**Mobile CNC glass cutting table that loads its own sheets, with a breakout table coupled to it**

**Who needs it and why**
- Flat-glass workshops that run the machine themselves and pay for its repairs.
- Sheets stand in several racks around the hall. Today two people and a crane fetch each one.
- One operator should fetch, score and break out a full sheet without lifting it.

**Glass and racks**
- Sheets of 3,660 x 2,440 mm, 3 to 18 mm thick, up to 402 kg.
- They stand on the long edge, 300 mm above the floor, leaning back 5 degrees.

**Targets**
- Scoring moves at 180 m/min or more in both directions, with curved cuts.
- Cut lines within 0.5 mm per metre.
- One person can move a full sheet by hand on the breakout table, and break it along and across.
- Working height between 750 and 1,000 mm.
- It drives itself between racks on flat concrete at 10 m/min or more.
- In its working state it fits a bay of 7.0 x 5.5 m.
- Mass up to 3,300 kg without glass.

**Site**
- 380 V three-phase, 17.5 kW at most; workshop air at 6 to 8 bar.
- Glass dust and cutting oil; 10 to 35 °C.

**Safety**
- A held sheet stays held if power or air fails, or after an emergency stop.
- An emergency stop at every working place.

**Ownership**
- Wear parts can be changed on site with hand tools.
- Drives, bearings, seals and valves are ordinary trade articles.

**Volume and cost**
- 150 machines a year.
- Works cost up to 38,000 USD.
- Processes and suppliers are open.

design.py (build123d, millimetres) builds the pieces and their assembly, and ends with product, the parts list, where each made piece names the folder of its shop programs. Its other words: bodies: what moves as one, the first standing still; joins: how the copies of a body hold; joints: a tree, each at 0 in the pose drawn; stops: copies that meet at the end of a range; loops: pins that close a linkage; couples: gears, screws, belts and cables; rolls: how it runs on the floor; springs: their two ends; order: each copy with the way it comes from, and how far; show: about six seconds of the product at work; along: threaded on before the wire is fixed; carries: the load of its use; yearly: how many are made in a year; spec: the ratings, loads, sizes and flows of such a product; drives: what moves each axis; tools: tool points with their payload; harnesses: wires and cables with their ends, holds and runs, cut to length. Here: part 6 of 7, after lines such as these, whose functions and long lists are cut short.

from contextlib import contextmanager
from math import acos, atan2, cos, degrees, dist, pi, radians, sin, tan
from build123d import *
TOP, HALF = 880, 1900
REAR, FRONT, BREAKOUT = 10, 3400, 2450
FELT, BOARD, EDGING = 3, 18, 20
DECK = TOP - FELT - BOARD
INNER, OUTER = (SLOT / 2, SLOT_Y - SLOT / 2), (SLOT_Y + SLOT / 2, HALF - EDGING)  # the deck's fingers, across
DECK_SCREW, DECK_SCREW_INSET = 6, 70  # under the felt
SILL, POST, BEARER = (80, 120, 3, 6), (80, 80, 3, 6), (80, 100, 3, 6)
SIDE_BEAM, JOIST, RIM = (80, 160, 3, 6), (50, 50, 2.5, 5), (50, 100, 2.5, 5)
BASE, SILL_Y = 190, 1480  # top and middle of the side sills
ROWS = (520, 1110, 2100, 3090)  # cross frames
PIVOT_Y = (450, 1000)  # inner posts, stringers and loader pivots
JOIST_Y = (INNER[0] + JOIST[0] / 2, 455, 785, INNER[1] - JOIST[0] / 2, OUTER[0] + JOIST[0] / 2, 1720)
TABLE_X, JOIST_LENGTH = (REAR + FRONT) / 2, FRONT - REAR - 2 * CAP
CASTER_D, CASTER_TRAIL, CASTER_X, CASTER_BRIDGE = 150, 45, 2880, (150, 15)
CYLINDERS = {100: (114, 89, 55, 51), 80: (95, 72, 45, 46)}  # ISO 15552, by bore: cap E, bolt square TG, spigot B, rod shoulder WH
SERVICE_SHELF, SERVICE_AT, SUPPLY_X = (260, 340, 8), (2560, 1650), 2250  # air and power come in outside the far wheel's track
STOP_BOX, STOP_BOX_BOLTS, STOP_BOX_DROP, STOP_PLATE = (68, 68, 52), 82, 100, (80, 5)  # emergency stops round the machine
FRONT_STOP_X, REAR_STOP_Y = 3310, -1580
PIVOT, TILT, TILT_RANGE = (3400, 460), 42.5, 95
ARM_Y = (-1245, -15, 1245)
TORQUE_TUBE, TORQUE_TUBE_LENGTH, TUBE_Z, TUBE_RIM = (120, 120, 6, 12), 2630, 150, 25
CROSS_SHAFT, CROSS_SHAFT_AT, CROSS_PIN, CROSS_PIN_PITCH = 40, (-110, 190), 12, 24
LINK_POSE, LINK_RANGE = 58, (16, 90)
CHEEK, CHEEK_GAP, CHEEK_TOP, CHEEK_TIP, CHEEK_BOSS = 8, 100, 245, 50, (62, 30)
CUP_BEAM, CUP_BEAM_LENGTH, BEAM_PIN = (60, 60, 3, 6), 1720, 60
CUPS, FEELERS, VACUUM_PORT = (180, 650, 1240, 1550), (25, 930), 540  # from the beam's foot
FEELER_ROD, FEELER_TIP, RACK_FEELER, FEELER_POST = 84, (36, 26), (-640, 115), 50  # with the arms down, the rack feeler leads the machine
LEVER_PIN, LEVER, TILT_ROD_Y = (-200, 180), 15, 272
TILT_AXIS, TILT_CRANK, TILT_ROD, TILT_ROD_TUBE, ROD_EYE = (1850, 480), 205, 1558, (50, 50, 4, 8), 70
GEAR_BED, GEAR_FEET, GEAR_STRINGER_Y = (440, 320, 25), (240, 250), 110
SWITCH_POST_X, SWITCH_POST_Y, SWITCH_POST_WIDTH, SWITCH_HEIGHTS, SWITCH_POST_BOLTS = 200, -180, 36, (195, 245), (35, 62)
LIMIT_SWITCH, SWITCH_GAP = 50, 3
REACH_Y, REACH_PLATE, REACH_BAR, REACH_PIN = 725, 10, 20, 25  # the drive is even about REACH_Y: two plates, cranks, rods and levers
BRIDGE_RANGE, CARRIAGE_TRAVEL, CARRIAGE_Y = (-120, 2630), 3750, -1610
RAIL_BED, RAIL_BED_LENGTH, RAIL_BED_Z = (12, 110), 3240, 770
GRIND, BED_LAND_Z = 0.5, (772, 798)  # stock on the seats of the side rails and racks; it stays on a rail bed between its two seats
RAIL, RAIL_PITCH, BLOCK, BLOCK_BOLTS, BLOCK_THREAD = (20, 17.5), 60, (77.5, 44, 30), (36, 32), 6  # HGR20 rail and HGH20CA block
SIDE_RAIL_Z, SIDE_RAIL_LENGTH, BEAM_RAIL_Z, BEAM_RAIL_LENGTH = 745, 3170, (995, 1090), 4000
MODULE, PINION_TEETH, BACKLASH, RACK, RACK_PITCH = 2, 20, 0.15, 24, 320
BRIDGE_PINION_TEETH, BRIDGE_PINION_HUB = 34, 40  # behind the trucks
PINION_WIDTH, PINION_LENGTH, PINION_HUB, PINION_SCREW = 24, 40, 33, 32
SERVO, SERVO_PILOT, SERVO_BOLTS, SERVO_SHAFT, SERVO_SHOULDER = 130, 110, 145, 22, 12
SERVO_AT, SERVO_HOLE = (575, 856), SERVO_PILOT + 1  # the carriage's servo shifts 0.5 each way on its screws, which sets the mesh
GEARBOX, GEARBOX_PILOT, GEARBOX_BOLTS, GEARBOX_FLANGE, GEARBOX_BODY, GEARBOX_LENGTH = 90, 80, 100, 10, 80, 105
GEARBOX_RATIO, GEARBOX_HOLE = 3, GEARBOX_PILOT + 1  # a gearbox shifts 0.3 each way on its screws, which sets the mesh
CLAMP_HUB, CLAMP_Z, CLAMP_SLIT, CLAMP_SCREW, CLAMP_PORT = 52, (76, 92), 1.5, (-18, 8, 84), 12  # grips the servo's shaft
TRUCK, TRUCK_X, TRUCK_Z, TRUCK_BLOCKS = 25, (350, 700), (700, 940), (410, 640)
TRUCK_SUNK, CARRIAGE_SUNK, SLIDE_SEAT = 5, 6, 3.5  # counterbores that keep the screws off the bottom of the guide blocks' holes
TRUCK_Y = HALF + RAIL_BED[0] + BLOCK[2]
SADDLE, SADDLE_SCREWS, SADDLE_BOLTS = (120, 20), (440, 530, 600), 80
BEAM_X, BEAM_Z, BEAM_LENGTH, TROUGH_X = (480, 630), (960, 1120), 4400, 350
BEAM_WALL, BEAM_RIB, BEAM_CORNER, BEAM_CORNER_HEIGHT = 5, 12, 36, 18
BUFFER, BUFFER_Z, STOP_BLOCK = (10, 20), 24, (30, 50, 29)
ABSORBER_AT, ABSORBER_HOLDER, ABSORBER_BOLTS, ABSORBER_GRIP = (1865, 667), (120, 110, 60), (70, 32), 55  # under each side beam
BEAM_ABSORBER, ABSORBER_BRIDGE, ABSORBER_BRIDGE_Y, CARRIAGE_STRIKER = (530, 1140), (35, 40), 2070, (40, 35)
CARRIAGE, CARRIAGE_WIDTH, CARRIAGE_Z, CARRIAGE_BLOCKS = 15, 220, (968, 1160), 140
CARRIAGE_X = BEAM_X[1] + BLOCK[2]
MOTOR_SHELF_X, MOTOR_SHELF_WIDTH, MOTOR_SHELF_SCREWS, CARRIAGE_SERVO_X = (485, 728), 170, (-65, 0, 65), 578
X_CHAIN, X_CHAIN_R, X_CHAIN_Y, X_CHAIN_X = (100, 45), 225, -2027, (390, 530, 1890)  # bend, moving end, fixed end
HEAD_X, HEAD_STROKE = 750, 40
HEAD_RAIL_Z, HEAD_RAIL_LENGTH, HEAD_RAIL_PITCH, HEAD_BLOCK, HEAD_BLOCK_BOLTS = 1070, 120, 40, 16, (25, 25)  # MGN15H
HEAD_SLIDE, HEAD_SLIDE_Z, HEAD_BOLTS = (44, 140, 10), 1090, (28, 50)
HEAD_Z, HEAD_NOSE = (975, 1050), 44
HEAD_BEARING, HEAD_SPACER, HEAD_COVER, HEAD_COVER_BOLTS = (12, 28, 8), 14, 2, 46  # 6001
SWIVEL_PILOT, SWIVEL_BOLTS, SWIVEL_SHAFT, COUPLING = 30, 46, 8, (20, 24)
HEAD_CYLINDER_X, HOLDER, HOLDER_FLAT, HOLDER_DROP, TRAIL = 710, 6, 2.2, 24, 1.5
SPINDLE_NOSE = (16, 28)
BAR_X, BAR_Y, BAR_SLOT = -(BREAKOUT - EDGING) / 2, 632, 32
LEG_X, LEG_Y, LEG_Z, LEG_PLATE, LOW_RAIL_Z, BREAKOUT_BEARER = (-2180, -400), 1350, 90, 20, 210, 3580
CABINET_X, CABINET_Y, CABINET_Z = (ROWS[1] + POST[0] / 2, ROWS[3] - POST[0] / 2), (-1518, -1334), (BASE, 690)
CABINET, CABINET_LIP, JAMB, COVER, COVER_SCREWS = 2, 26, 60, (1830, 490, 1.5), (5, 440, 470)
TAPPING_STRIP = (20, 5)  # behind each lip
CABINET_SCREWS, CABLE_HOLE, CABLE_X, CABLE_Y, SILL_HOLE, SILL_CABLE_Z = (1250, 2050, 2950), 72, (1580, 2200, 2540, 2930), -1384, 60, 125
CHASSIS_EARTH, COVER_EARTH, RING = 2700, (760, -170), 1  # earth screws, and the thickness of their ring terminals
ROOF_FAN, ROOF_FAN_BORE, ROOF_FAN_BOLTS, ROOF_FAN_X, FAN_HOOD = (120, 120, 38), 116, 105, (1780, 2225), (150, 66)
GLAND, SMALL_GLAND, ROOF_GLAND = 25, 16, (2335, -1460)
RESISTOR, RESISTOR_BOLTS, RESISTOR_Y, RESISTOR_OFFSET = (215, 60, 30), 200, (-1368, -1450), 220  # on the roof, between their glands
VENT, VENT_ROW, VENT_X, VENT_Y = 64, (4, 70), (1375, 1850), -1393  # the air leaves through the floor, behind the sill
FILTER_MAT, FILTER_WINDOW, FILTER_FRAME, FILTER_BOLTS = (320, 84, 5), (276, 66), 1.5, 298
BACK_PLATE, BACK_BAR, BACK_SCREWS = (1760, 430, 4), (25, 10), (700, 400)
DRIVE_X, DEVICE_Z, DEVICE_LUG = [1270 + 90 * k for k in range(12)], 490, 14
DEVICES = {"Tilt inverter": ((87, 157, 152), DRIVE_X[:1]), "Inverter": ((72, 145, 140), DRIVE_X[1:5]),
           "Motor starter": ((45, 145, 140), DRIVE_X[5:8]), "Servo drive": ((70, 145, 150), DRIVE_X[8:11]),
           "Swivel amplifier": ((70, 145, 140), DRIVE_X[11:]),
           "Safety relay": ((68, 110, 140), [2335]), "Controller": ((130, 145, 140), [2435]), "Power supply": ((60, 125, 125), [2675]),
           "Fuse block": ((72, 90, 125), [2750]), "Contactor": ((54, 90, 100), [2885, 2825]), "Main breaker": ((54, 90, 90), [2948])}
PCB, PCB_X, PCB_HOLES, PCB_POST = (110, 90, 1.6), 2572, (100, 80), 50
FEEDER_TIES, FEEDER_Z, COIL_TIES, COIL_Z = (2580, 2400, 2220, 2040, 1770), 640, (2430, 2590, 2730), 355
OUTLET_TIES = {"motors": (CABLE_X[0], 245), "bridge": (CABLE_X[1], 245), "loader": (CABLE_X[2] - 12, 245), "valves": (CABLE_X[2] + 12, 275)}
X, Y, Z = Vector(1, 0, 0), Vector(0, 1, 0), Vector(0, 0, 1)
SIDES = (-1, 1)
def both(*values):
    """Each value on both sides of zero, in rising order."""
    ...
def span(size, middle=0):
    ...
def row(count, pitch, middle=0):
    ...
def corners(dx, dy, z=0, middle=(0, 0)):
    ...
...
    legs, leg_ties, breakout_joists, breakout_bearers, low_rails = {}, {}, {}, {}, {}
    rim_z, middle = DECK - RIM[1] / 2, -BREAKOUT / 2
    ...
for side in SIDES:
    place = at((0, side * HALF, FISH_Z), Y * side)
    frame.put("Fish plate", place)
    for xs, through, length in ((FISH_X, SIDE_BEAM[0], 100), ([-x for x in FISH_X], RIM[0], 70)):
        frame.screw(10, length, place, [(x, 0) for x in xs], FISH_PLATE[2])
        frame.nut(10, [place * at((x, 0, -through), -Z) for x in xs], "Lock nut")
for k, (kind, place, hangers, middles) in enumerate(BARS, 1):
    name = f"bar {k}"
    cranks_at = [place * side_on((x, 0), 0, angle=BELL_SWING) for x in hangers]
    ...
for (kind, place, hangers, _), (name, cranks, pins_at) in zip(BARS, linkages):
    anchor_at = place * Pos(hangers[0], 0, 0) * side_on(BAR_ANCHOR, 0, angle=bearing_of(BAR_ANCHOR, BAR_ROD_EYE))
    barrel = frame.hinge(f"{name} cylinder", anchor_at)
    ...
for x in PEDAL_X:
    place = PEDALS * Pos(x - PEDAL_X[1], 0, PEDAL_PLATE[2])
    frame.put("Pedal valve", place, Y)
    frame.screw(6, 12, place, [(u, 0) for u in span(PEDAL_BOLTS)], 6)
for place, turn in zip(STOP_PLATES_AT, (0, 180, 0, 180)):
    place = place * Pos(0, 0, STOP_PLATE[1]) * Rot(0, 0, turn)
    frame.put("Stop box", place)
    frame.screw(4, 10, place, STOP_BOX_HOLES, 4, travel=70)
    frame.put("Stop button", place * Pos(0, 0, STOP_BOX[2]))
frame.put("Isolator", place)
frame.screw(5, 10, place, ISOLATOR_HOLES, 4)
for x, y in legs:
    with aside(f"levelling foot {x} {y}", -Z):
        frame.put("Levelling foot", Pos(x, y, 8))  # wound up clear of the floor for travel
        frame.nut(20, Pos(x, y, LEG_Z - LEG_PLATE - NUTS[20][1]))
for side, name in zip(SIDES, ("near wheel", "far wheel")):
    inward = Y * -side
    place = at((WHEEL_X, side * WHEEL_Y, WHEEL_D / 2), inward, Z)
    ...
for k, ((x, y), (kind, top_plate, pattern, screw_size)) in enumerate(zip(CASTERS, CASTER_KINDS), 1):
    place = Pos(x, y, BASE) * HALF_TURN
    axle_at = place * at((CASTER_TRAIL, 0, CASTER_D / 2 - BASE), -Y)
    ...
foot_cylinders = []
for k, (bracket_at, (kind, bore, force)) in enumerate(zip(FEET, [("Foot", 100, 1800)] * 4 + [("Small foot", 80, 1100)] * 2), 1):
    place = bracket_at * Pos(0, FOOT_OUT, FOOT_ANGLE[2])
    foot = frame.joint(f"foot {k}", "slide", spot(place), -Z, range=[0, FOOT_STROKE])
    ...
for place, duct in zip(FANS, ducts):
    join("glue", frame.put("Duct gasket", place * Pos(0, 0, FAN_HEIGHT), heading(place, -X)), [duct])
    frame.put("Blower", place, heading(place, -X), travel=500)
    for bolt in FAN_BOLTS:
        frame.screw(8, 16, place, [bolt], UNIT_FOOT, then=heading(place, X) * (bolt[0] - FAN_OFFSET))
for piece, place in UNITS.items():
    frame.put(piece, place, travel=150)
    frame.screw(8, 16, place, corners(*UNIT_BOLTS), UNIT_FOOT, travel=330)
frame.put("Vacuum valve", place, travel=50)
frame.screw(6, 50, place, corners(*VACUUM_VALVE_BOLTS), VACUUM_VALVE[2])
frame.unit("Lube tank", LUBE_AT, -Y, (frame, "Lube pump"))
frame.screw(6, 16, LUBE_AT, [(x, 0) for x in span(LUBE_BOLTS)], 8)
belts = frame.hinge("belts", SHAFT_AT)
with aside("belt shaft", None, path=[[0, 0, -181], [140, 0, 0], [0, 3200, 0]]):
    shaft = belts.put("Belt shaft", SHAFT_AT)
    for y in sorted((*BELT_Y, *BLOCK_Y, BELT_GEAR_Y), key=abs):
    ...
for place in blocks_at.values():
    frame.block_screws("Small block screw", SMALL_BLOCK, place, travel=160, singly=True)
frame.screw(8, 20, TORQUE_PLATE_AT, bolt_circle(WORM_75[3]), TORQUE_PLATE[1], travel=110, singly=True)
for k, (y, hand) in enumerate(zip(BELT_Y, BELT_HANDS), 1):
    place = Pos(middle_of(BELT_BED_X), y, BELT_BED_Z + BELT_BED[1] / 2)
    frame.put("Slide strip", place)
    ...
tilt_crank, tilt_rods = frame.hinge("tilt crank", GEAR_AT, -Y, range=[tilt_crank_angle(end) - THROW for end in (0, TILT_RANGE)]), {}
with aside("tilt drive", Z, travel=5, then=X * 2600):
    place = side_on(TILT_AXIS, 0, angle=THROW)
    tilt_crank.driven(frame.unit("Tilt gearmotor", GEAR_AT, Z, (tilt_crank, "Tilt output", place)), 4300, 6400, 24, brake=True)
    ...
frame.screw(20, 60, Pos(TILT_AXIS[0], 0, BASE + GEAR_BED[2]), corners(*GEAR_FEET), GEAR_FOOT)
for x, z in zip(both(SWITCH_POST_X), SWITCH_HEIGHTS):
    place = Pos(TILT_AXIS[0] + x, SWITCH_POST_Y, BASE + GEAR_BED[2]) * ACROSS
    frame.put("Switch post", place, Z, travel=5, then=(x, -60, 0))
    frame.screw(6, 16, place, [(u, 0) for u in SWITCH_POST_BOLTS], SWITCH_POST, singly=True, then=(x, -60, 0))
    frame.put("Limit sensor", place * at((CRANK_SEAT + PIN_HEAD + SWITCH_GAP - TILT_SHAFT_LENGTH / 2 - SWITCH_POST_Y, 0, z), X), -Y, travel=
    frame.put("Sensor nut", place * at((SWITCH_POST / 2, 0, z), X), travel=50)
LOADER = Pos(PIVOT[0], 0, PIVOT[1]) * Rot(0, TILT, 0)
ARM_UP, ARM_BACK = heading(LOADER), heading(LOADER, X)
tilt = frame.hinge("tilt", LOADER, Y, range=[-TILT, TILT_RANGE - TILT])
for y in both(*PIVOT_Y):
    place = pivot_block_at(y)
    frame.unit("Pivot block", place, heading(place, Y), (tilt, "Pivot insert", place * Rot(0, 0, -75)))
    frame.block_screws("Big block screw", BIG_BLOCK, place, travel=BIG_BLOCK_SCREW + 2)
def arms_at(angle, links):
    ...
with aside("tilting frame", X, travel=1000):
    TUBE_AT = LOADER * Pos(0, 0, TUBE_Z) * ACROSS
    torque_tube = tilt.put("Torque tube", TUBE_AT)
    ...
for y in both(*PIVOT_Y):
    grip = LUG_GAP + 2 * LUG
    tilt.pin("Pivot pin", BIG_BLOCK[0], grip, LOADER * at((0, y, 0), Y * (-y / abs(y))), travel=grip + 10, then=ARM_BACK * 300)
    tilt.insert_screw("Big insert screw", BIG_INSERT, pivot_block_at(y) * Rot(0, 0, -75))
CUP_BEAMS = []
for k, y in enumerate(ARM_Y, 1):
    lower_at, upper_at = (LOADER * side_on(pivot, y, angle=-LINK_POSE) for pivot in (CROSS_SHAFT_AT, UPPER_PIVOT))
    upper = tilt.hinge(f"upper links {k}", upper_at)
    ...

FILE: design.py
VACUUM_WAYS = [{"of": "air", "bar": 0.8, "in": listed_as(spot(foot_at, (-CUPS[0], 0, STEM_TOP + 12))),
                "out": listed_as(spot(foot_at, (22 - VACUUM_PORT, 0, -46)))}
               for _, foot_at in CUP_BEAMS]
tilt.put("Limit sensor", [LOADER * at((x, ARM_Y[0] + CHEEK_GAP / 2 - SWITCH_GAP, z), Y) for x, z in REACH_LIMITS], travel=15, singly=True)
tilt.put("Sensor nut", [LOADER * at((x, ARM_Y[0] + CHEEK_GAP / 2 + CHEEK, z), Y) for x, z in REACH_LIMITS], travel=42, singly=True)

# ---------------------------------------------------------------- Cabinet
CABINET_MIDDLE = Vector(*map(middle_of, (CABINET_X, CABINET_Y, CABINET_Z)))
COVER_AT = at((CABINET_MIDDLE.X, CABINET_Y[0], CABINET_MIDDLE.Z), -Y)
BACK_AT = at((CABINET_MIDDLE.X, CABINET_Y[1] - CABINET - BACK_BAR[1], CABINET_MIDDLE.Z), -Y)
join("crimp", frame.put("Rivet nut", [Pos(x, -SILL_Y, BASE) for x in (*CABINET_SCREWS, CHASSIS_EARTH)], travel=20), sills[-1])
frame.put("Sill grommet", [at((CABLE_X[1], side * (SILL[0] / 2 - SILL[2]) - SILL_Y, SILL_CABLE_Z), Y * side) for side in SIDES], travel=20)
with aside("cabinet", None, path=[[0, 0, 5], [0, -240, 0], [2400, 0, 0]]):
    shell = frame.put("Cabinet shell", Pos(CABINET_MIDDLE.X, 0, 0) * ACROSS)
    frame.weld("Tapping strip", [COVER_AT * Pos(0, z, -CABINET - TAPPING_STRIP[1] / 2) for z in span(COVER_SCREWS[2])], shell, Y, travel=30)
    for end in SIDES:
        x = CABINET_MIDDLE.X + end * (width_of(CABINET_X) - 2 * CABINET - 1) / 2
        frame.weld("Cabinet end", at((x - CABINET * (end < 0), CABINET_MIDDLE.Y, CABINET_MIDDLE.Z), X), shell, X * end)
        frame.weld("Cabinet jamb", at((x - end * JAMB / 2, CABINET_Y[0] + CABINET, CABINET_MIDDLE.Z), -Y), shell, travel=40)
    frame.weld("Back bar", [BACK_AT * Pos(x, 0, -BACK_BAR[1] / 2) * ACROSS for x in row(3, BACK_SCREWS[0])], shell)
    frame.clinch_nuts([at((x + dx, VENT_Y, BASE), -Z) for x in VENT_X for dx, _ in FILTER_HOLES], shell)
    frame.put("Grommet", [Pos(x, CABLE_Y, BASE) for x in CABLE_X[:3]], travel=60)
    for x in VENT_X:
        place, over_the_lip = Pos(x, VENT_Y, BASE + CABINET), {"travel": 60, "then": Y * -200}
        frame.put("Filter mat", place, **over_the_lip)
        frame.put("Filter frame", place * Pos(0, 0, FILTER_MAT[2]), **over_the_lip)
        frame.screw(5, 12, place, FILTER_HOLES, FILTER_MAT[2] + FILTER_FRAME, kind="Button screw", **over_the_lip)
for point, turn in zip(RESISTORS_AT, (0, 180)):
    place = Pos(*point, CABINET_Z[1]) * Rot(0, 0, turn)
    frame.put("Braking resistor", place, travel=10, then=Y * -170)
    frame.screw(4, 6, place, RESISTOR_HOLES, 2, kind="Button screw", travel=50, then=Y * -170)
frame.screw(6, 16, WORLD, [(x, -SILL_Y, BASE) for x in CABINET_SCREWS], CABINET, travel=60)
chassis_earth = frame.screw(6, 16, WORLD, [(CHASSIS_EARTH, -SILL_Y, BASE)], CABINET + RING, travel=60)
GLAND_AT = at((CABLE_X[3], CABLE_Y, BASE), -Z)
ROOF_GLANDS_AT = [Pos(x, y, CABINET_Z[1]) for x, y in (ROOF_GLAND, *[(x, RESISTOR_Y[1]) for x in BRAKED])]
for place, (gland, nut) in zip((GLAND_AT, *ROOF_GLANDS_AT), [("Cable gland", "Gland nut")] * 2 + [("Small gland", "Small gland nut")] * 2):
    frame.put(gland, place, travel=40)
    frame.put(nut, place * at((0, 0, -CABINET), -Z), travel=60)
for x in ROOF_FAN_X:
    place = Pos(x, CABINET_MIDDLE.Y, CABINET_Z[1])
    frame.put("Cabinet fan", place, travel=30, then=Y * -110)
    frame.screw(4, 10, place, ROOF_FAN_HOLES, CABINET, -Z, travel=60)

# ---------------------------------------------------------------- Mounting plate, wired on the bench
# 380 V, 3 phases and earth: mains lead, isolator, 32 A breaker, two contactors in series, then three fused groups:
#   20 A, 17.5 A at most: tilt inverter, and inverters 1 to 4 for near wheel, far wheel, belts and reach; brakes and encoders share the motor cables
#     laying a sheet down returns 4.5 kJ at up to 1.4 kW; the tilt and the reach inverter each burn theirs in a resistor on the roof
#   16 A, 9.4 A at most: starters 1 and 2 for the two fans
#   16 A, 9 A at most: servo drives 1 to 3 for near and far bridge servo and carriage; the swivel's, at 48 V (one hybrid cable)
# Starter 3, the vacuum pump's, has 6 A fuses ahead of the contactors, so a sheet stays held after a stop
# The bridge rests while loader, wheels or belts run, so the mains carry 29 A at most
# Earth: mounting plate, power supply and earth bar; from the bar the chassis with the cabinet, the cover, and each drive and motor
# 24 V, 10 A, from the power supply ahead of the contactors: safety relay and console, controller, valve board, two cabinet fans
#   any of the five stop buttons trips the safety relay: all drives brake (SS1), then their torque is cut and both contactors drop
#   it arms again only by the console's reset key, and only if both contactors have opened
#   controller inputs: seven feelers, four loader limits, vacuum switch, home and overtravel switch
#   by fieldbus: all drives, the safety relay, and the head's valve, regulator, oiler and edge sensor
#   valve board outputs: six valves and the lubricator
DRIVERS = [f"{piece}-{k}" for piece, (_, xs) in DEVICES.items() for k, x in enumerate(xs, 1) if x in DRIVE_X]
PLATE_FACE = spot(BACK_AT).Y - BACK_PLATE[2]
PHASES, RAILS, FAN_PLUG, PAIR_PLUG = "L1 L2 L3", ["+24V", "GND"], "pluggable 5.08 4", "pluggable 5.08 2"  # plugs carry only 24 V
# Each fused group: its drives, wire size, amps, and the tie at which it leaves the loom
GROUPS = [(DRIVERS[8:], 2.5, 9, 1), (DRIVERS[7:8], 1.5, 2, 3), (DRIVERS[5:7], 2.5, 9.4, 3), (DRIVERS[:5], 6, 17.5, 4)]
OUTPUTS = ("8x0.25 cable", 6, "", 0.05)


def wire_mounting_plate(onto, earth_screw):
    jumper("Earth bond", terminal("Main breaker-1", "ferrule", -1, 25), (earth_screw, "ring M6", (0, 0, -RING), Y),
           row=listed_as(-Y)).wires("PE", 6, 0, "from", "to")
    jumper("Earth bar", terminal("Main breaker-1", "ferrule", -1, 55),
           terminal("Fuse block-1", "ferrule", -1, 55, 22)).wires("PE", 6, 0, "from", "to")
    for first, second, side in (("Main breaker-1", "Contactor-1", 1), ("Contactor-1", "Contactor-2", -1), ("Contactor-2", "Fuse block-1", 1)):
        jumper(f"{first} out", terminal(first, "ferrule", side, 35), terminal(second, "ferrule", side, 35),
               pitch=13).wires(PHASES, 6, MAINS[3] - GROUPS[1][2], "from", "to")
    jumper("Pump supply", terminal("Main breaker-1", "ferrule", 1, 58), terminal("Fuse block-1", "ferrule", 1, 58),
           pitch=13).wires(PHASES, 6, GROUPS[1][2], "from", "to")
    jumper("Control supply", terminal("Main breaker-1", "ferrule", 1, 15), terminal("Power supply-1", "ferrule", 1, 15),
           pitch=13).wires("L1 L2 PE", 6, 1, "from", "to")
    h = Harness("Feeders")
    looms = [[("wire", 2 + mm2 / 2) for _, mm2, _, last in GROUPS if last >= k] * 4 for k in range(len(FEEDER_TIES))]
    ties = [h.tie(onto, (x, PLATE_FACE, FEEDER_Z), -Y, -X, *loom) for x, loom in zip(FEEDER_TIES, looms)]
    h.run(*ties, cover="ties")
    for k, ((group, mm2, amps, last), (x, depth, _)) in enumerate(zip(GROUPS, corners(36, 28, middle=(0, 98))), 1):
        h.run(h.end(f"group {k}", *terminal("Fuse block-1", "ferrule", 1, depth, x)), ties[0], cover="ties")
        h.run(ties[last], h.end(group[-1], *terminal(group[-1], "ferrule", 1, 72)), cover="ties")
        h.wires(PHASES + " PE", mm2, amps, f"group {k}", group[-1])
        for second, first in zip(group, group[1:]):
            jumper(f"Mains to {second}", terminal(first, "ferrule", 1, 45),
                   terminal(second, "ferrule", 1, 72)).wires(PHASES + " PE", min(mm2, 4), amps, "from", "to")
    stations = DRIVERS + ["Safety relay-1", "Controller-1"]
    for second, first in zip(stations, stations[1:]):
        ends = [terminal(copy, "RJ45", 1, depth - 70 * (copy == "Safety relay-1")) for copy, depth in ((first, 100), (second, 125))]
        jumper(f"Bus to {second}", *ends).cable(PATCH, "from", "to")
    for depth, second in ((85, terminal("Controller-1", PAIR_PLUG, -1, 90, 50)), (115, terminal("Safety relay-1", PAIR_PLUG, -1, 110))):
        jumper(f"24 V to {second[0]}", terminal("Power supply-1", PAIR_PLUG, -1, depth), second).cable(PAIR, "from", "to", RAILS)
    jumper("24 V to the board", terminal("Power supply-1", PAIR_PLUG, 1, 110), board_plug("J1")).cable(PAIR, "from", "to", RAILS)
    jumper("Outputs", terminal("Controller-1", "pluggable 3.81 8", 1, 120, 42),
           board_plug("J2")).cable(OUTPUTS, "from", "to", [f"IN{k + 1}" for k in range(7)] + ["GND"])
    h = Harness("Stop channels")
    ties = [h.tie(onto, (x, PLATE_FACE, COIL_Z), -Y, X, COIL, COIL) for x in COIL_TIES]
    h.run(h.end("relay", *terminal("Safety relay-1", "pluggable 3.81 8", -1, 25)), *ties)
    for contactor in ("Contactor-1", "Contactor-2"):
        h.run(ties[-1], h.end(contactor, *terminal(contactor, "ferrule", -1, 80)))
        h.cable(COIL, "relay", contactor)


with aside("mounting plate", -Y):
    back_plate = frame.put("Back plate", BACK_AT)
    for piece, (_, xs) in DEVICES.items():
        frame.put(piece, [BACK_AT * Pos(*on_back_plate(x), BACK_PLATE[2]) for x in xs])
        frame.screw(4, 8, BACK_AT, [p for x in xs for p in device_screws(piece, on_back_plate(x))], BACK_PLATE[2] + 3)
    frame.put("Board spacer", [BACK_AT * Pos(x, y, BACK_PLATE[2]) for x, y, _ in PCB_POSTS])
    frame.put("Valve board", BACK_AT * Pos(*on_back_plate(PCB_X), BACK_PLATE[2] + PCB_POST))
    frame.screw(3, 6, BACK_AT, PCB_POSTS, BACK_PLATE[2] + PCB_POST + PCB[2])
    earth_stud = frame.screw(6, 12, BACK_AT, [EARTH_SCREW], BACK_PLATE[2] + RING)
    frame.nut(6, BACK_AT * at((*EARTH_SCREW, 0), -Z))
    wire_mounting_plate(back_plate, *earth_stud)
frame.screw(6, 12, BACK_AT, BACK_HOLES, BACK_PLATE[2])

# ---------------------------------------------------------------- Cables and hoses under the tables
FACE, LOW = POST[0] / 2, BASE + 28


def cabinet_tie(harness, outlet, *cables, along=-Z):
    x, z = OUTLET_TIES[outlet]
    return harness.tie(back_plate, (x, PLATE_FACE, z), -Y, along, *cables)


def post_tie(harness, k, y, out, along, *cables, z=LOW):
    return harness.tie(posts[ROWS[k], y], Vector(ROWS[k], y, z) + out * FACE, out, along, *cables)


def sill_tie(harness, k, y, out, along, *cables):
    return harness.tie(cross_sills[ROWS[k]], Vector(ROWS[k], y, BASE - FACE) + out * FACE, out, along, *cables, then=X * -65 if out == Z else None)


def under_cabinet(x):
    return x, CABLE_Y + 90, BASE - 85


# Supply
h = Harness("Supplies")
ties = [h.tie(supply_arm, (SUPPLY_X, y, BASE), Z, Y, MAINS, HOSE[12]) for y in (1930, 2070)]
h.run(*ties)
for name, cable, end, dx in (("mains", MAINS, ("Isolator-1", "lead", ISOLATOR_GLANDS[0], -Y), -20),
                             ("air", HOSE[12], ("Air service unit-1", "fitting", (-105, 0, 210), -X), 20)):
    h.run(h.end(f"{name} inlet", *end), ties[0])
    h.run(ties[1], h.end(name, None, "open", (SUPPLY_X + dx, 2250, BASE + 15), -Y))
    h.cable(cable, f"{name} inlet", name, cable[2].split())
h = Harness("Mains lead")
ties = [h.tie(sills[1], (ROWS[2] + 40, SILL_Y, BASE), Z, -Y, MAINS),
        *[post_tie(h, 2, y, X, -Y, MAINS, z=z) for y, z in zip(both(*PIVOT_Y)[::-1], (265, 245, 245, 500))]]
forward = [h.tie(stringers[-PIVOT_Y[1]], (x, -PIVOT_Y[1] - FACE, SILL_Z - 20), -Y, X, MAINS) for x in (2450, 2780)]
h.run(h.end("isolator", "Isolator-1", "lead", ISOLATOR_GLANDS[1], -Y), *ties, (2170, -1130, 380), (2260, -1090, 150), *forward,
      (CABLE_X[3], CABLE_Y + 110, 95), h.hold(spot(GLAND_AT, (0, 0, 10)), Z, by="Cable gland-1"),
      h.end("breaker", *terminal("Main breaker-1", "ferrule", -1, 82), pitch=13))
h.cable(MAINS, "isolator", "breaker", MAINS[2].split())
for k, (x, place, via) in enumerate(zip(BRAKED, ROOF_GLANDS_AT[1:], ((12, 45, 68), (-36, 0, 62))), 1):
    h = Harness(f"Resistor {k}")
    h.run(h.end("inverter", *terminal(DRIVERS[DRIVE_X.index(x)], "ferrule", 1, 112, 22)),
          h.hold(spot(place, (0, 0, 6)), Z, by=f"Small gland-{k}"), spot(place, via),
          h.end("resistor", f"Braking resistor-{k}", "lead", (16 - RESISTOR[0] / 2, 0, 18), -X))
    h.cable(RESISTOR_LEAD, "inverter", "resistor")
h = Harness("Chassis earth")
h.run(h.end("bar", *terminal("Fuse block-1", "ferrule", -1, 80, -22)), (CHASSIS_EARTH + 55, -SILL_Y + 8, BASE + 60),
      h.end("chassis", *chassis_earth, "ring M6", (0, 0, -RING), (X + Z * 0.3).normalized(), row=listed_as(Z)))  # its barrel is bent up off the floor
h.wires("PE", 6, 0, "bar", "chassis")
h = Harness("Cabinet fans")
ties = [h.tie(shell, (x, CABINET_Y[0] + 24, CABINET_Z[1] - CABINET), -Z, -X, *[PAIR] * (1 + (x > ROOF_FAN_X[1]))) for x in (2560, 2390, 1920)]
h.run(h.end("supply", *terminal("Power supply-1", FAN_PLUG, 1, 75)), *ties)
for tie, fan in ((ties[2], "Cabinet fan-1"), (ties[1], "Cabinet fan-2")):
    h.run(tie, h.end(fan, fan, "lead", (8, 0, -12), X))
    h.cable((*PAIR[:3], 0.4), "supply", fan)


# Emergency stops: out of the roof, and along the outermost joists
def joist_ties(side, xs, count=1):
    ties = []
    for x in xs:
        y, members = (JOIST_Y[-1], joists) if x > 0 else (BREAKOUT_JOIST_Y[-1], breakout_joists)
        ties.append(h.tie(members[side * y], (x, side * (y - JOIST[0] / 2), JOIST_Z), Y * -side, X if xs[1] > xs[0] else -X, *[STOP_LINE] * count))
    return ties


h = Harness("Stops")
relay = h.end("relay", *terminal("Safety relay-1", "pluggable 3.81 16", 1, PLATE_FACE - ROOF_GLAND[1]), fitted_in_place=True)
fork = h.hold((ROOF_GLAND[0], -1570, 790), -Y)
boxes = [h.end(f"stop {k}", f"Stop box-{k}", "lead", (STOP_BOX[0] / 2 + 16, 0, STOP_BOX[2] / 2), X) for k in (1, 2, 3, 4)]
near = joist_ties(-1, (2190, 1750, 1320), 3)
over = [h.tie(["Bearer-1"], (ROWS[1] + FACE, y, BEARER_Z), X, Y, STOP_LINE, STOP_LINE) for y in row(6, 600)]
h.run(relay, h.hold(spot(ROOF_GLANDS_AT[0], (0, 0, 10)), Z, by="Cable gland-2"), fork, *near, *over)
for side, start, xs, box in zip(SIDES, (fork, over[-1]), ((2500, 2850, 3180), (1320, 1750, 2190, 2700, 3180)), boxes):
    h.run(start, *joist_ties(side, xs), (FRONT_STOP_X - 20, side * 1565, 790), box)
for side, start, xs, via, box in zip(SIDES, (near[-1:], [over[-1], (ROWS[1] + 55, 1630, 832)]),
                                     ((-220, -700, -1120, -1700, -2260), (-220, -650, -1060)),
                                     ((-2370, -1690, 735), (-1160, 1700, 770)), boxes[2:]):
    h.run(*start, *joist_ties(side, (980, 620, 200)), (-20, side * 1695, 740), *joist_ties(side, xs), via, box)
for box in boxes:
    h.cable(STOP_LINE, relay, box)

# Motors
h = Harness("Motors")
LOADS = {"Tilt gearmotor-1": LOADER_MOTOR, "Travel gearmotor-1": BRAKE_MOTOR, "Travel gearmotor-2": BRAKE_MOTOR,
         "Belt gearmotor-1": (*MOTOR[:3], 3.5), "Reach gearmotor-1": (*LOADER_MOTOR[:3], 3.5),
         "Blower-1": MOTOR, "Blower-2": MOTOR, "Vacuum pump-1": (*MOTOR[:3], 2)}
outlet = cabinet_tie(h, "motors", *LOADS.values())
for driver, (load, cable) in zip(DRIVERS, LOADS.items()):
    motor = MOTORS[load[:-2]]
    h.run(h.end(driver, *terminal(driver, "ferrule", -1, 82)), outlet, slack=8)
    by = {"Tilt gearmotor-1": "M23 8", "Reach gearmotor-1": "lead"}.get(load, "M23 6")  # the reach motor goes in with its cable on
    h.cable(cable, driver, h.end(load, load, by, motor_socket(*motor), motor[-1]))
fork = h.hold(under_cabinet(CABLE_X[0]), Y)
trunk = [sill_tie(h, 1, -800, X, Y, *[BRAKE_MOTOR] * 2, *[MOTOR] * 3), post_tie(h, 1, -PIVOT_Y[0], X, Y, BRAKE_MOTOR, *[MOTOR] * 3),
         post_tie(h, 1, PIVOT_Y[0], X, Y, BRAKE_MOTOR, MOTOR, MOTOR), sill_tie(h, 1, 680, Z, -X, BRAKE_MOTOR, MOTOR)]
h.run(outlet, fork, *trunk[:3], (ROWS[1] + 85, 610, LOW), trunk[3], cover="ties")
h.run(fork, (ROWS[1] + 180, -900, LOW), sill_tie(h, 1, -870, Z, -X, BRAKE_MOTOR), (820, -840, 300), "Travel gearmotor-1")
h.run(trunk[0], "Tilt gearmotor-1")
h.run(trunk[1], (ROWS[1] - 60, -230, 300), "Blower-1")
h.run(trunk[2], "Belt gearmotor-1")
h.run(trunk[3], "Travel gearmotor-2")
h.run(trunk[3], sill_tie(h, 0, 700, Z, -X, MOTOR), h.tie(leg_ties[LEG_X[1], 1], (LEG_X[1], 700, LOW_RAIL_Z), Z, -X, MOTOR),
      (LEG_X[1] - 400, 830, 380), "Blower-2")
front = sill_tie(h, 2, -1200, Z, X, LOADER_MOTOR, MOTOR)
h.run(fork, (ROWS[2] - 200, -1190, BASE), front, "Vacuum pump-1")
ties = [post_tie(h, 3, y, -X, Y, LOADER_MOTOR, z=330) for y in (-PIVOT_Y[1], -PIVOT_Y[0])]
loop_y, back = TILT_ROD_Y - 160, TORQUE_TUBE[0] / 2
on_tube = [h.tie(torque_tube, (back, y, TUBE_Z + z), X, along, LOADER_MOTOR, body=tilt, within=LOADER)
           for y, z, along in ((loop_y, -25, Z), (REACH_Y - 285, 35, Y), (REACH_Y - 115, 35, Y))]
h.run(front, (ROWS[3] - 200, -1180, 300), *ties, (ROWS[3] - 130, loop_y - 110, 290), sill_tie(h, 3, loop_y, Z, X, LOADER_MOTOR),
      (PIVOT[0] - 30, loop_y, 250), on_tube[0], spot(LOADER, (back + 25, loop_y + 60, TUBE_Z + 45)),
      spot(LOADER, (back + 45, TILT_ROD_Y, TUBE_Z + 45)), *on_tube[1:], spot(LOADER, (back + 28, REACH_Y - 5, 85)), "Reach gearmotor-1")

# Vacuum hoses and feelers: they loop at the pivot and between each pair of lower links
h = Harness("Loader")
ARM_LINES, SIGNALS = (HOSE[10], SWITCH, SWITCH), [SWITCH] * 8 + [SENSOR] * 4
inputs = h.end("inputs", *terminal("Controller-1", "pluggable 3.81 16", -1, 55, 25))
leads = h.tie(stringers[-PIVOT_Y[1]], (2680, -PIVOT_Y[1], BASE), Z, Y, *SIGNALS)

gather = h.tie(["Caster bridge-1"], (CASTER_X, -CASTER_Y + 70, BASE + CASTER_BRIDGE[1]), Z, X, *ARM_LINES * 3, SWITCH)
limits, outlet = h.end("limits", *terminal("Controller-1", "pluggable 3.81 12", -1, 122, 15)), cabinet_tie(h, "loader", *SIGNALS)
h.run(limits, outlet, slack=8, cover="ties")
h.run(inputs, outlet, under_cabinet(CABLE_X[2]), (2670, -1120, LOW - 5), leads, gather, cover="ties")
h.run(leads, (2640, -740, 330), h.end("vacuum switch", "Vacuum valve-1", "M8 3", (22, -40, 20), -Y))
h.cable(SWITCH, inputs, "vacuum switch")
to_gear = [h.tie(stringers[-PIVOT_Y[0]], (2680, -PIVOT_Y[0], BASE), Z, Y, SENSOR, SENSOR),
           h.tie(cross_sills[ROWS[2]], (ROWS[2] + 20, -165, BASE), Z, -X, SENSOR, SENSOR)]
to_gear.append(h.tie(["Gear bed-1"], (TILT_AXIS[0] - 90, -GEAR_BED[1] / 2, BASE + 12), -Y, -X, SENSOR))
h.run(leads, *to_gear)
for k, x in enumerate(both(SWITCH_POST_X), 1):
    h.run(to_gear[-k], (TILT_AXIS[0] + x + 30, -165, LOW + 30), (TILT_AXIS[0] + x, -118, 400),
          h.end(f"limit {k}", f"Limit sensor-{k}", "lead", (0, 0, LIMIT_SWITCH), Z))
    h.cable(SENSOR, limits, f"limit {k}")
middle = post_tie(h, 3, -PIVOT_Y[0], -X, Y, *ARM_LINES * 2)
h.run(gather, middle, cover="ties")
approaches = ([gather, h.tie(stringers[-PIVOT_Y[1]], (ROWS[3] - 85, -PIVOT_Y[1], BASE), Z, -Y, *ARM_LINES, SWITCH)], [middle],
              [middle, *[post_tie(h, 3, y, -X, Y, *ARM_LINES) for y in PIVOT_Y]])
for k, (y, (beam, foot_at), approach) in enumerate(zip(ARM_Y, CUP_BEAMS, approaches), 1):
    on_arm, on_beam, half, side = {"body": tilt, "within": LOADER}, {"body": beam, "within": foot_at}, TORQUE_TUBE[0] / 2, CUP_BEAM[0] / 2
    back = h.tie(torque_tube, (half, y, TUBE_Z - 30), X, Z, *ARM_LINES, **on_arm)
    under = h.tie([f"Cup beam-{k}"], (80 - VACUUM_PORT, 0, -side), -Z, -X, *ARM_LINES, **on_beam)
    h.run(h.end(f"port {k}", "Vacuum valve-1", "fitting", (45, 20 * (k - 2), 20), X), (CASTER_X - 140, -610, 425), gather)
    on_top = h.tie(torque_tube, (-30, y, TUBE_Z + half), Z, -X, *ARM_LINES, **on_arm)
    on_cheek = h.tie(cheeks[y - (CHEEK_GAP + CHEEK) / 2], (-430, y - CHEEK_GAP / 2, CHEEK_TOP - 30), Y, -X, *ARM_LINES, **on_arm, then=ARM_UP * 80)
    h.run(*approach, (ROWS[3] - 85, y + (70 if k == 1 else -70), LOW), sill_tie(h, 3, y, Z, X, *ARM_LINES), (PIVOT[0] - 30, y, 250), back,
          spot(LOADER, (half + 12, y, TUBE_Z + half + 12)), on_top, spot(LOADER, (CROSS_SHAFT_AT[0], y, CHEEK_TOP)), spot(LOADER, (-250, y, 232)),
          on_cheek, cover="ties")
    h.run(on_cheek, spot(LOADER, (-VACUUM_PORT - 20, y - 25, 235)), spot(LOADER, (-VACUUM_PORT - 20, y - 8, 335)), under, slack=25)
    h.run(under, h.end(f"beam {k}", f"Vacuum elbow-{k}", "fitting", (26, 0, 16), X))
    h.cable(HOSE[10], f"port {k}", f"beam {k}")
    for n, (u, along) in enumerate(((300, X), (760, -X)), 2 * k):
        h.run(under, spot(foot_at, (-VACUUM_PORT, side + 12, -side - 8)), h.tie([f"Cup beam-{k}"], (-u, side, 8), Y, along, SWITCH, **on_beam),
              h.end(f"feeler {n}", f"Feeler switch-{n}", "lead", (0, 9, 22), Y))
        h.cable(SWITCH, inputs, f"feeler {n}")
    if k == 1:
        ties = [h.tie(torque_tube, (half, v, TUBE_Z + 35), X, Y, SWITCH, **on_arm) for v in (y + 200, RACK_FEELER[0] - 140)]
        h.run(back, spot(LOADER, (half + 45, y + 55, TUBE_Z + 30)), *ties, h.end("feeler 1", "Feeler switch-1", "lead", (-9, 0, 22), -X))
        h.cable(SWITCH, inputs, "feeler 1")
        tie = h.tie(torque_tube, (-30, y + 135, TUBE_Z + half), Z, -X, SENSOR, SENSOR, **on_arm)
        h.run(back, spot(LOADER, (half + 48, y + 50, TUBE_Z + 45)), spot(LOADER, (half + 10, y + 120, TUBE_Z + half + 14)), tie)
        past_shaft = h.tie(cheeks[y + (CHEEK_GAP + CHEEK) / 2], (-180, y + CHEEK_GAP / 2 + CHEEK, 190), Y, -Z, SENSOR, SENSOR, **on_arm)
        h.run(tie, spot(LOADER, (-100, y + 115, 245)), spot(LOADER, (-160, y + 80, 238)), past_shaft)
        for n, via in ((3, [(-175, 100, 120), (-145, 135, 90)]), (4, [(-175, 100, 120), (-195, 135, 115)])):
            h.run(past_shaft, *[spot(LOADER, (u, y + v, w)) for u, v, w in via],
                  h.end(f"limit {n}", f"Limit sensor-{n}", "lead", (0, 0, LIMIT_SWITCH), Z))
            h.cable(SENSOR, limits, f"limit {n}")
jumper("Suction line", ("Vacuum pump-1", "fitting", (110, 40, 260), Y),
       ("Vacuum tank-1", "fitting", (85, -40, 245), -Y)).cable(HOSE[12], "from", "to")
h = Harness("Cup release")
ties = [h.tie(stringers[y], (2750, y, BASE), Z, -Y, HOSE[6], HOSE[6]) for y in both(PIVOT_Y[0])[::-1]]
h.run(*ties, cover="ties")
for name, valve, x in (("pilot", 35, -15), ("blow-off", 65, 15)):
    h.run(h.end(f"{name} port", "Valve island-1", "fitting", (valve, -65, 85), -Y), ties[0])
    h.run(ties[1], (2740 + x, -505, 290), (2620 + x, -455, 440), h.end(name, "Vacuum valve-1", "fitting", (x, 40, 20), Y))
    h.cable(HOSE[6], f"{name} port", name)

# Compressed air to the feet and the pedals; the island's valves: rear feet, breakout feet, spare, vacuum pilot, blow-off, front feet
h = Harness("Air")
FOOT_LINE, PEDAL_LINES = HOSE[6], [HOSE[8]] * 3
forward = h.tie(["Caster bridge-2"], (CASTER_X, CASTER_Y - 70, BASE + CASTER_BRIDGE[1]), Z, X, FOOT_LINE, FOOT_LINE)
over_sill = []  # on either side of the reach drive's swing
for side, post_y, y in zip(SIDES, PIVOT_Y, (-200, 1130)):
    over_sill.append(sill_tie(h, 3, y, Z, X, FOOT_LINE))
    h.run(forward, post_tie(h, 3, post_y, -X, Y * side, FOOT_LINE, z=275), (ROWS[3] - 85, y - side * 50, 235), over_sill[-1])
rearward = [post_tie(h, k, PIVOT_Y[0], Y, -X, *[FOOT_LINE] * 4, *PEDAL_LINES, z=310) for k in (2, 1, 0)]
rearward += [h.tie(onto, (x, 500, LOW_RAIL_Z), Z, -X, FOOT_LINE, FOOT_LINE, *more)
             for onto, x, more in ((leg_ties[LEG_X[1], 1], LEG_X[1], PEDAL_LINES), (mid_rail, MID_RAIL_X, PEDAL_LINES),
                                   (leg_ties[LEG_X[0], 1], LEG_X[0], []))]
h.run(*rearward, cover="ties")
for k, (start, row_k, out) in enumerate([(rearward[2], 0, -X)] * 2 + [(tie, 3, X) for tie in over_sill] + [(rearward[5], None, -X)] * 2):
    side, (foot, half), port = SIDES[k % 2], foot_cylinders[k], f"foot port {k + 1}"
    ys = (((-700, -1150), (1340,)) if row_k else ((300, -900), (1100,)))[side > 0]
    ties = [sill_tie(h, row_k, y, out, Y * side, FOOT_LINE) if k < 4 else
            h.tie(leg_ties[LEG_X[0], y / abs(y)], (LEG_X[0] - JOIST[0] / 2, y, LOW_RAIL_Z - 20), out, Y * side, FOOT_LINE) for y in ys]
    if k == 4:
        ties.insert(1, (LEG_X[0] - FACE - 15, 0, LOW_RAIL_Z - 20))  # round the middle leg
    h.run(h.end(port, "Valve island-1", "fitting", ((-55, 95, -25)[k // 2], 30 * side, 105), Z), forward if row_k else rearward[0])
    h.run(start, h.stops[start][0] + out * 100 + Y * (70 * side), *ties,
          h.end(foot, foot, "fitting", (half * side * out.X, 0, 172), X * (side * out.X)))
    h.cable(FOOT_LINE, port, foot)
inward = [h.tie(onto, (x, y, BASE), Z, -Y, HOSE[12], HOSE[8], *PEDAL_LINES)
          for onto, x, y in ((sills[1], 2390, SILL_Y - 18), (stringers[PIVOT_Y[1]], 2220, PIVOT_Y[1]))]
h.run(*inward, cover="ties")
for name, hose, x, y in (("main", HOSE[12], 10, 40), ("feet", HOSE[8], 55, 15)):
    h.run(h.end(f"{name} outlet", "Air service unit-1", "fitting", (x, -41, 210), -Y), inward[0])
    h.run(inward[1], h.end(name, "Valve island-1", "fitting", (-120, y, 45), -X))
    h.cable(hose, f"{name} outlet", name)


def mid_rail_tie(side, y, count):
    """Hoses go to the pedals along the rail's rear face, and come back along its front."""
    return h.tie(mid_rail, (MID_RAIL_X + side * JOIST[0] / 2, y, LOW_RAIL_Z - JOIST[1] / 2), X * side, Y * -side, *PEDAL_LINES[:count])


outward = [mid_rail_tie(-1, y, 3) for y in (700, 1030, 1350)]
h.run(rearward[4], (MID_RAIL_X - 80, 570, LOW_RAIL_Z), *outward)
for k in range(3):
    pedal, port = f"Pedal valve-{k + 1}", f"pedal port {k + 1}"
    h.run(h.end(port, "Air service unit-1", "fitting", (20 * k - 55, -41, 210), -Y), inward[0])
    h.run(outward[-1], h.end(pedal, pedal, "fitting", (-15, -85, 35), -Y))
    h.cable(HOSE[8], port, pedal)
h.run(inward[1], (2215, 650, 320), rearward[0])
h = Harness("Bars")
ties = [mid_rail_tie(1, y, count) for y, count in ((1350, 3), (1030, 3), (700, 3), (200, 2), (-300, 2))]
h.run(*ties)
for k, (tie, side, via) in enumerate(((ties[4], -1, [(BAR_X + 110, -680, 400)]), (ties[4], 1, [(MID_RAIL_X + 10, -430, 260), (-1600, -490, 370)]),
                                      (ties[2], -1, [(MID_RAIL_X + 20, 570, 270), (-1600, 490, 370)])), 1):
    h.run(h.end(f"pedal {k}", f"Pedal valve-{k}", "fitting", (15, -85, 35), -Y), ties[0])
    h.run(tie, *via, h.end(f"bar {k}", f"Bar cylinder-{k}", "fitting", (50, side * CYLINDERS[100][0] / 2, 0), Y * side))
    h.cable(HOSE[8], f"pedal {k}", f"bar {k}")
h = Harness("Lubricator")
h.run(h.end("board", *board_plug("J4")), (CABLE_X[2] + 30, CABLE_Y - 75, 380), (CABLE_X[2], CABLE_Y - 15, BASE),
      (CABLE_X[2] - 20, CABLE_Y + 60, BASE - 60),
      *[h.tie(shell, (x, CABINET_Y[1], 300), Y, -X, PAIR) for x in (2350, 1800, 1200)], h.end("pump", "Lube pump-1", "M12 4", (0, 64, 230), Y))
h.cable((*PAIR[:3], 0.3), "board", "pump", ["V+", "OUT7"])


# ---------------------------------------------------------------- Decks
def deck(kind, x, y):
    """The bead of sealant that keeps the air between joist and board isn't drawn."""
    place, screws = Pos(x, y, DECK) * Rot(0, 0, 180 * (y < 0)), DECKS[kind][2]
    nuts_at = [place * Pos(u, v, 0) for u, v, _ in screws]
    for nut_at, nut in zip(nuts_at, frame.put("Rivet nut", nuts_at, travel=20)):
        join("crimp", [nut], (breakout_joists if kind == "Breakout" else joists)[round(spot(nut_at).Y)])
    board = frame.put(f"{kind} board", place)
    frame.screw(DECK_SCREW, 35, place, screws, kind="Sunk screw")
    join("glue", frame.put(f"{kind} felt", place * Pos(0, 0, BOARD)), board)
    return board


EDGING_Z = TOP - EDGING_BAR[1] / 2
for side in SIDES:
    rear, inner, outer = (deck(kind, middle_of(xs), side * middle_of(ys))
                          for kind, xs, ys in (("Rear", REAR_X, (0, OUTER[1])), ("Inner", FRONT_X, INNER), ("Outer", FRONT_X, OUTER)))
    join("glue", frame.put("Side edging", Pos(TABLE_X, side * (HALF - EDGING / 2), EDGING_Z)), rear + outer)
    for piece, ys, board in (("Inner edging", INNER, inner), ("Outer edging", OUTER, outer)):
        join("glue", frame.put(piece, Pos(FRONT - EDGING / 2, side * middle_of(ys), EDGING_Z) * ACROSS), board)
boards = {(x, y): deck("Breakout", x, y)[0] for x in PANEL_X for y in both(0, 2 * BAR_Y)}
for side in SIDES:
    join("glue", frame.put("Breakout side edging", Pos(-BREAKOUT / 2, side * (HALF - EDGING / 2), EDGING_Z)),
         [boards[x, side * 2 * BAR_Y] for x in PANEL_X])
join("glue", frame.put("Breakout end edging", Pos(EDGING / 2 - BREAKOUT, 0, EDGING_Z) * ACROSS), [boards[PANEL_X[0], y] for y in both(0, 2 * BAR_Y)])

# ---------------------------------------------------------------- Side rails, racks and bridge
# The controller frees the bridge only with the arms down, by the loader's limit switches; no catch does it
bridge = frame.joint("bridge", "slide", (middle_of(TRUCK_BLOCKS), 0, SIDE_RAIL_Z), X, range=BRIDGE_RANGE, after=arms_at(0, LINK_RANGE[0]))
CARRIAGE_RANGE = span(CARRIAGE_TRAVEL, -CARRIAGE_Y)
carriage = bridge.joint("carriage", "slide", (CARRIAGE_X, CARRIAGE_Y, middle_of(BEAM_RAIL_Z)), Y, range=CARRIAGE_RANGE)


def rail_screws(body, seat, screws, blocks, shift):
    """A screw in every hole; the guide blocks are pushed along by shift for those that they cover."""
    covered = [x for x in screws if any((spot(seat, (x, 0, 0)) - spot(place_of(copy))).length < BLOCK[0] / 2 + 5 for copy in blocks)]
    body.screw(5, 20, seat, [(x, 0) for x in screws if x not in covered], RAIL[1] - 8.5)
    body.screw(5, 20, seat, [(x, 0) for x in covered], RAIL[1] - 8.5, aside=dict.fromkeys(blocks, shift))


def in_mesh(place, teeth, rack_at):
    """Place, turned so that a pinion on it meshes with the rack; the racks have a tooth in their middle."""
    toward = heading(rack_at, -Y)
    rolled = (spot(place) - spot(rack_at)).dot(heading(place).cross(toward))
    return at(spot(place), heading(place), toward) * Rot(0, 0, 180 / teeth - degrees(rolled / (MODULE * teeth / 2)))


def fit_pinion(shaft, piece, teeth, turned_at, slide, rack_at, rack_copy):
    """Keyed against its shaft's shoulder; it rolls along the rack as the slide moves."""
    teeth_at = turned_at * Pos(0, 0, -SERVO_SHOULDER - PINION_LENGTH)
    pinion = shaft.put(piece, teeth_at, -heading(turned_at))
    shaft.set_screw(5, 6, teeth_at, (-SERVO_SHAFT / 2, 0, PINION_SCREW), -X)
    sense = -round(heading(turned_at).cross(heading(rack_at, -Y)).dot(X if slide is bridge else Y))
    COUPLES.append({"follows": shaft.name, "drive": slide.name, "ratio": sense / radians(MODULE * teeth / 2), "between": pinion + rack_copy})


def bridge_drive(name, place, rack_at, rack_copy):
    """A servo on a planetary gearbox, whose output bearings carry the pinion."""
    output, rotor = bridge.hinge(f"{name} pinion", place), bridge.hinge(f"{name} rotor", place)
    turned_at, servo_at = in_mesh(place, BRIDGE_PINION_TEETH, rack_at), place * Pos(0, 0, GEARBOX_LENGTH)
    with aside(f"{name} bridge drive", heading(place)):
        case, sun, carrier = bridge.unit("Bridge gearbox", place, heading(place), (rotor, "Gearbox input"), (output, "Gearbox output", turned_at))
        fit_pinion(output, "Bridge pinion", BRIDGE_PINION_TEETH, turned_at, bridge, rack_at, rack_copy)
        motor = bridge.unit("Bridge servo", servo_at, heading(place), (rotor, "Bridge rotor"))
        bridge.screw(8, 25, servo_at, bolt_circle(SERVO_BOLTS), SERVO_FLANGE)
        rotor.screw(6, 20, place, [CLAMP_SCREW], out=Y, travel=SERVO)
        join("clamp", [sun], motor[1:])
        join("press", bridge.put("Gearbox plug", place * at(CLAMP_PORT_AT, Y), travel=20), [case])
    for way in SIDES:  # these go in from the side, between flange and adapter
        bridge.screw(6, 25, place, [p for p in bolt_circle(GEARBOX_BOLTS) if way * p[0] > 0], GEARBOX_FLANGE, then=heading(place, X * way) * SERVO)
    COUPLES.append({"follows": rotor.name, "drive": output.name, "ratio": GEARBOX_RATIO, "between": [sun, carrier], "unit": True})
    return motor


def carriage_drive(place, rack_at, rack_copy):
    """A servo with the pinion on its own shaft."""
    rotor, turned_at = carriage.hinge("carriage pinion", place), in_mesh(place, PINION_TEETH, rack_at)
    with aside(rotor.name, heading(place)):
        motor = carriage.unit("Carriage servo", place, heading(place), (rotor, "Carriage rotor", turned_at))
        fit_pinion(rotor, "Pinion", PINION_TEETH, turned_at, carriage, rack_at, rack_copy)
    carriage.screw(8, 25, place, bolt_circle(SERVO_BOLTS), SERVO_FLANGE)
    return motor


racks, trucks_at = {}, {side: at((0, side * TRUCK_Y, 0), Y * side, X * -side) for side in SIDES}

for side in SIDES:
    seat = at((RAIL_X, side * (HALF + RAIL_BED[0]), SIDE_RAIL_Z), Y * side, X * -side)
    guide = frame.unit("Side rail", seat, Y * side, *[(bridge, "Guide block", Pos(x - RAIL_X, 0, 0) * seat) for x in TRUCK_BLOCKS])
    rail_screws(frame, seat, SIDE_RAIL_SCREWS, guide[1:], (500, 0, 0))
    rack_at = seat * Pos(0, SIDE_RACK_Z - SIDE_RAIL_Z, 0)
    racks[side] = rack_at, frame.put("Side rack", rack_at)
    frame.screw(6, 25, rack_at, [(x, RACK_SCREW_UP) for x in SIDE_RACK_SCREWS], RACK - 9)
    for turn in (180, 0):
        place = seat * Rot(0, 0, turn) * Pos(width_of(BRIDGE_ENDS) / 2 + STOP_OUT, 0, 0)
        with aside(f"end stop {len(PLACES.get('Stop block', [])) + 1}", heading(place)):
            frame.put("Stop block", place)
            frame.put("Buffer", place * at((-STOP_BLOCK[0] / 2, 0, BUFFER_Z), -X))
        frame.screw(8, 30, place, [(0, y) for y in span(STOP_BOLTS)], STOP_BLOCK[2] - 10)

BEAM_FACE = at((BEAM_X[1], 0, 0), X)
BEAM_RACK_AT = Pos(BEAM_RACK_X, 0, BEAM_Z[1]) * ACROSS
with aside("bridge", Z):
    bridge.clinch_nuts(chain_nuts("Carriage chain", BEAM_WALL, towed=False), bridge.put("Bridge beam", WORLD))
    bridge.put("Trough grommet", [at((*hole, TROUGH_FLOOR), -Z) for hole in TROUGH_HOLES], travel=20)
    for side, piece in zip(SIDES, ("Near truck", "Far truck")):
        saddle_at = Pos(0, side * SADDLE_Y, TRUCK_Z[1])
        with aside(piece.lower(), -Z):
            bridge.put(piece, trucks_at[side])
            bridge.put("Saddle", saddle_at)
            bridge.screw(8, 30, saddle_at, [(x, 0) for x in SADDLE_SCREWS], SADDLE[1] - 9)
        # Their clearance takes up the error of the gauge; they are tightened once the trucks are on their blocks
        bridge.screw(8, 35, saddle_at, [(x, y) for x in BEAM_PORT_X for y in span(SADDLE_BOLTS)], out=-Z)
    for z in BEAM_RAIL_Z:
        seat = BEAM_FACE * Pos(0, z, 0)
        guide = bridge.unit("Beam rail", seat, X, *[(carriage, "Guide block", seat * Pos(y, 0, 0)) for y in span(CARRIAGE_BLOCKS, CARRIAGE_Y)])
        rail_screws(bridge, seat, BEAM_RAIL_SCREWS, guide[1:], (0, 500, 0))
    beam_rack = bridge.put("Beam rack", BEAM_RACK_AT)
    bridge.screw(6, 30, BEAM_RACK_AT, [(y, RACK_SCREW_UP) for y in BEAM_RACK_SCREWS], RACK - 9)
    for side in SIDES:
        bridge.put("Absorber bridge", Pos(middle_of(ABSORBER_BRIDGE_X), side * ABSORBER_BRIDGE_Y, BEAM_Z[1] + ABSORBER_BRIDGE[1] / 2))
        bridge.screw(8, 55, WORLD, [(x, side * ABSORBER_BRIDGE_Y, BEAM_Z[1]) for x in ABSORBER_SCREWS], ABSORBER_BRIDGE[1])
    beam_absorbers = bridge.put("Carriage absorber",
                                [at((BEAM_ABSORBER[0], side * CARRIAGE_ABSORBER_Y, BEAM_ABSORBER[1]), Y * -side) for side in SIDES])
GEARBOXES_AT = [at((SERVO_AT[0], side * (TRUCK_Y + TRUCK), SERVO_AT[1]), Y * side, X * -side) for side in SIDES]
for side, name, place in zip(SIDES, ("near", "far"), GEARBOXES_AT):
    bridge.screw(5, 25, trucks_at[side], [p for x in TRUCK_BLOCKS for p in corners(*BLOCK_BOLTS, middle=(-side * x, SIDE_RAIL_Z))],
                 TRUCK - TRUCK_SUNK)
    motor = bridge_drive(name, place, *racks[side])
    # Each absorber stops its own end of the bridge; at full speed the near end, with console and carriage, brings 850 J
    holder_at = Pos(middle_of(TRUCK_BLOCKS), side * (TRUCK_Y - ABSORBER_HOLDER[1] / 2), ABSORBER_AT[1]) * Rot(90 - 90 * side, 0, 0)
    with aside(f"absorbers by the {name} pinion", -Z):
        bridge.put("Absorber holder", holder_at)
        absorbers = bridge.put("Bridge absorber",
                               [holder_at * at((-way * (HOLDER_BORE[0] + ABSORBER_GRIP), HOLDER_BORE[1], 0), X * way) for way in SIDES])
    bridge.screw(10, 35, trucks_at[side], [(-side * x, z) for x, z, _ in HOLDER_SCREWS], TRUCK - 11)
    if side < 0:
        bridge.stops(BRIDGE_RANGE, absorbers, strikers[side])
    switch_at = trucks_at[side] * Pos(-side * HOME_SWITCH[0], HOME_SWITCH[1], 0)
    bridge.put("Home switch", switch_at * Pos(0, 0, GRIND + HOME_DOG[0] + SWITCH_GAP - BLOCK[2]))
    bridge.put("Sensor nut", switch_at * Pos(0, 0, TRUCK))
bridge.driven(motor, 1960, 4900, 3333)  # the force of both servos, which run in step; only the far one is named
TOW_AT = Pos(X_CHAIN_X[1], -TRUCK_Y - TRUCK, 0) * Rot(0, 0, -90)
with aside("tow bracket", -Y):
    bridge.clinch_nuts(chain_nuts("Bridge chain", BRACKET, towed=True), bridge.put("Tow bracket", TOW_AT))
bridge.screw(6, 16, TOW_AT, [(0, y, TOW_Z) for y in span(TOW_BOLTS)], BRACKET, X)

# ---------------------------------------------------------------- Carriage and head
PLATE_AT = at((CARRIAGE_X, CARRIAGE_Y, 0), X)
SHELF_AT = Pos(0, CARRIAGE_Y, CARRIAGE_Z[1])
HEAD_AT = Pos(HEAD_X, CARRIAGE_Y, HEAD_Z[0])
carriage.put("Carriage plate", PLATE_AT)
carriage.screw(5, 14, PLATE_AT, [p for middle in CARRIAGE_BLOCK_AT for p in corners(*BLOCK_BOLTS, middle=middle)], CARRIAGE - CARRIAGE_SUNK)
with aside("motor shelf", Z):
    carriage.put("Motor shelf", SHELF_AT)
    striker = carriage.put("Carriage striker", SHELF_AT * Pos(BEAM_ABSORBER[0], 0, -CARRIAGE_STRIKER[1] / 2) * ACROSS, -Z)
    carriage.screw(6, 30, SHELF_AT, STRIKER_SCREWS, CARRIAGE)
carriage.stops(CARRIAGE_RANGE, striker * 2, beam_absorbers)
carriage.screw(6, 20, SHELF_AT, [(CARRIAGE_X + CARRIAGE / 2, y) for y in MOTOR_SHELF_SCREWS], CARRIAGE - 7)
with aside("chain horn", Z):
    carriage.clinch_nuts(chain_nuts("Carriage chain", BRACKET, towed=True), carriage.put("Chain horn", Pos(0, CARRIAGE_Y + HORN_Y, 0)))
carriage.screw(6, 16, SHELF_AT, [(HORN_X, y) for y in span(TOW_BOLTS, HORN_Y)], CARRIAGE + BRACKET)
carriage.driven(carriage_drive(SHELF_AT * Pos(CARRIAGE_SERVO_X, 0, CARRIAGE) * ACROSS, BEAM_RACK_AT, beam_rack), 270, 710, 3333)

head = carriage.joint("head", "slide", spot(HEAD_AT), -Z, range=[0, HEAD_STROKE])
swivel = head.hinge("swivel", HEAD_AT, range=[-180, 180])
seat = PLATE_AT * Pos(0, HEAD_RAIL_Z, CARRIAGE) * ACROSS
guide = carriage.unit("Head rail", seat, X, (head, "Head block", seat * Pos(HEAD_SLIDE_Z - HEAD_RAIL_Z, 0, 0)))
carriage.screw(3, 12, seat, [(HEAD_RAIL_SCREWS[0], 0)], 5.5)
carriage.screw(3, 12, seat, [(x, 0) for x in HEAD_RAIL_SCREWS[1:]], 5.5, aside={guide[1]: (0, 0, -55)})
SLIDE_AT = PLATE_AT * Pos(0, HEAD_SLIDE_Z, CARRIAGE + HEAD_BLOCK)
with aside("head", X):
    housing = head.put("Head body", HEAD_AT)
    with aside("spindle", -Z):
        spindle = swivel.put("Spindle", HEAD_AT)
        for z in (0, BEARING_STACK - HEAD_BEARING[2]):
            rings = swivel.unit("Spindle bearing inner", HEAD_AT * Pos(0, 0, z), Z, (head, "Spindle bearing outer"))
            join("press", rings[:1], spindle)
            if not z:
                head.put("Bearing spacer", HEAD_AT * Pos(0, 0, HEAD_BEARING[2]))
        swivel.put("Coupling", HEAD_AT * Pos(0, 0, COUPLING_Z))
        swivel.set_screw(4, 6, HEAD_AT, (SWIVEL_SHAFT / 2, 0, COUPLING_Z + COUPLING_SCREWS[0][2]), X)
    head.put("Bearing cover", HEAD_AT * Pos(0, 0, -HEAD_COVER), -Z)
    head.screw(4, 10, HEAD_AT, bolt_circle(HEAD_COVER_BOLTS, count=2), HEAD_COVER, -Z)
    head.put("Head slide", SLIDE_AT, -X)
    head.screw(5, 20, SLIDE_AT, corners(*HEAD_BOLTS, middle=(0, middle_of(HEAD_Z) - HEAD_SLIDE_Z)), out=-Z)
head.screw(3, 10, SLIDE_AT, corners(*HEAD_BLOCK_BOLTS), HEAD_SLIDE[2] - SLIDE_SEAT)
SWIVEL_AT = HEAD_AT * Pos(0, 0, width_of(HEAD_Z))
motor = head.unit("Swivel servo", SWIVEL_AT, Z, (swivel, "Swivel rotor"))
swivel.set_screw(4, 6, HEAD_AT, (SWIVEL_SHAFT / 2, 0, COUPLING_Z + COUPLING_SCREWS[1][2]), X)
head.screw(4, 12, SWIVEL_AT, bolt_circle(SWIVEL_BOLTS, count=2), 5)
swivel.driven(motor, 0.32, 0.95, 18000)
HEAD_CYLINDER_AT = SHELF_AT * Pos(HEAD_CYLINDER_X, 0, CARRIAGE)
head.nut(8, Pos(HEAD_CYLINDER_X, CARRIAGE_Y, HEAD_Z[1]))
cylinder = carriage.unit("Head cylinder", HEAD_CYLINDER_AT, Z, (head, "Head piston"))
head.driven(cylinder, 150, 153, 300)  # at the regulator's 6 bar, less the spring that holds the head's 15 N up without air
head.stops((0, HEAD_STROKE), cylinder[1:] * 2, cylinder[:1] * 2)
HOLDER_AT = HEAD_AT * Pos(0, 0, -SPINDLE_NOSE[1])
AXLE_AT = HOLDER_AT * at((-TRAIL, 0, -HOLDER_DROP), Y)
scorer = swivel.unit("Wheel holder", HOLDER_AT, -Z, (swivel.hinge("scoring wheel", AXLE_AT), "Scoring wheel", AXLE_AT), travel=25)
swivel.set_screw(4, 5, HOLDER_AT, (HOLDER_FLAT, 0, 7), X)

TOOLS.append({"on": scorer[0], "at": listed_as(spot(AXLE_AT)), "payload_kg": 0})
HEAD_UNITS_AT = dict(zip(("Oil feeder", "Edge sensor", "Pressure regulator", "Head valve"), [PLATE_AT * Pos(y, z, CARRIAGE) for y, z in HEAD_UNITS]))
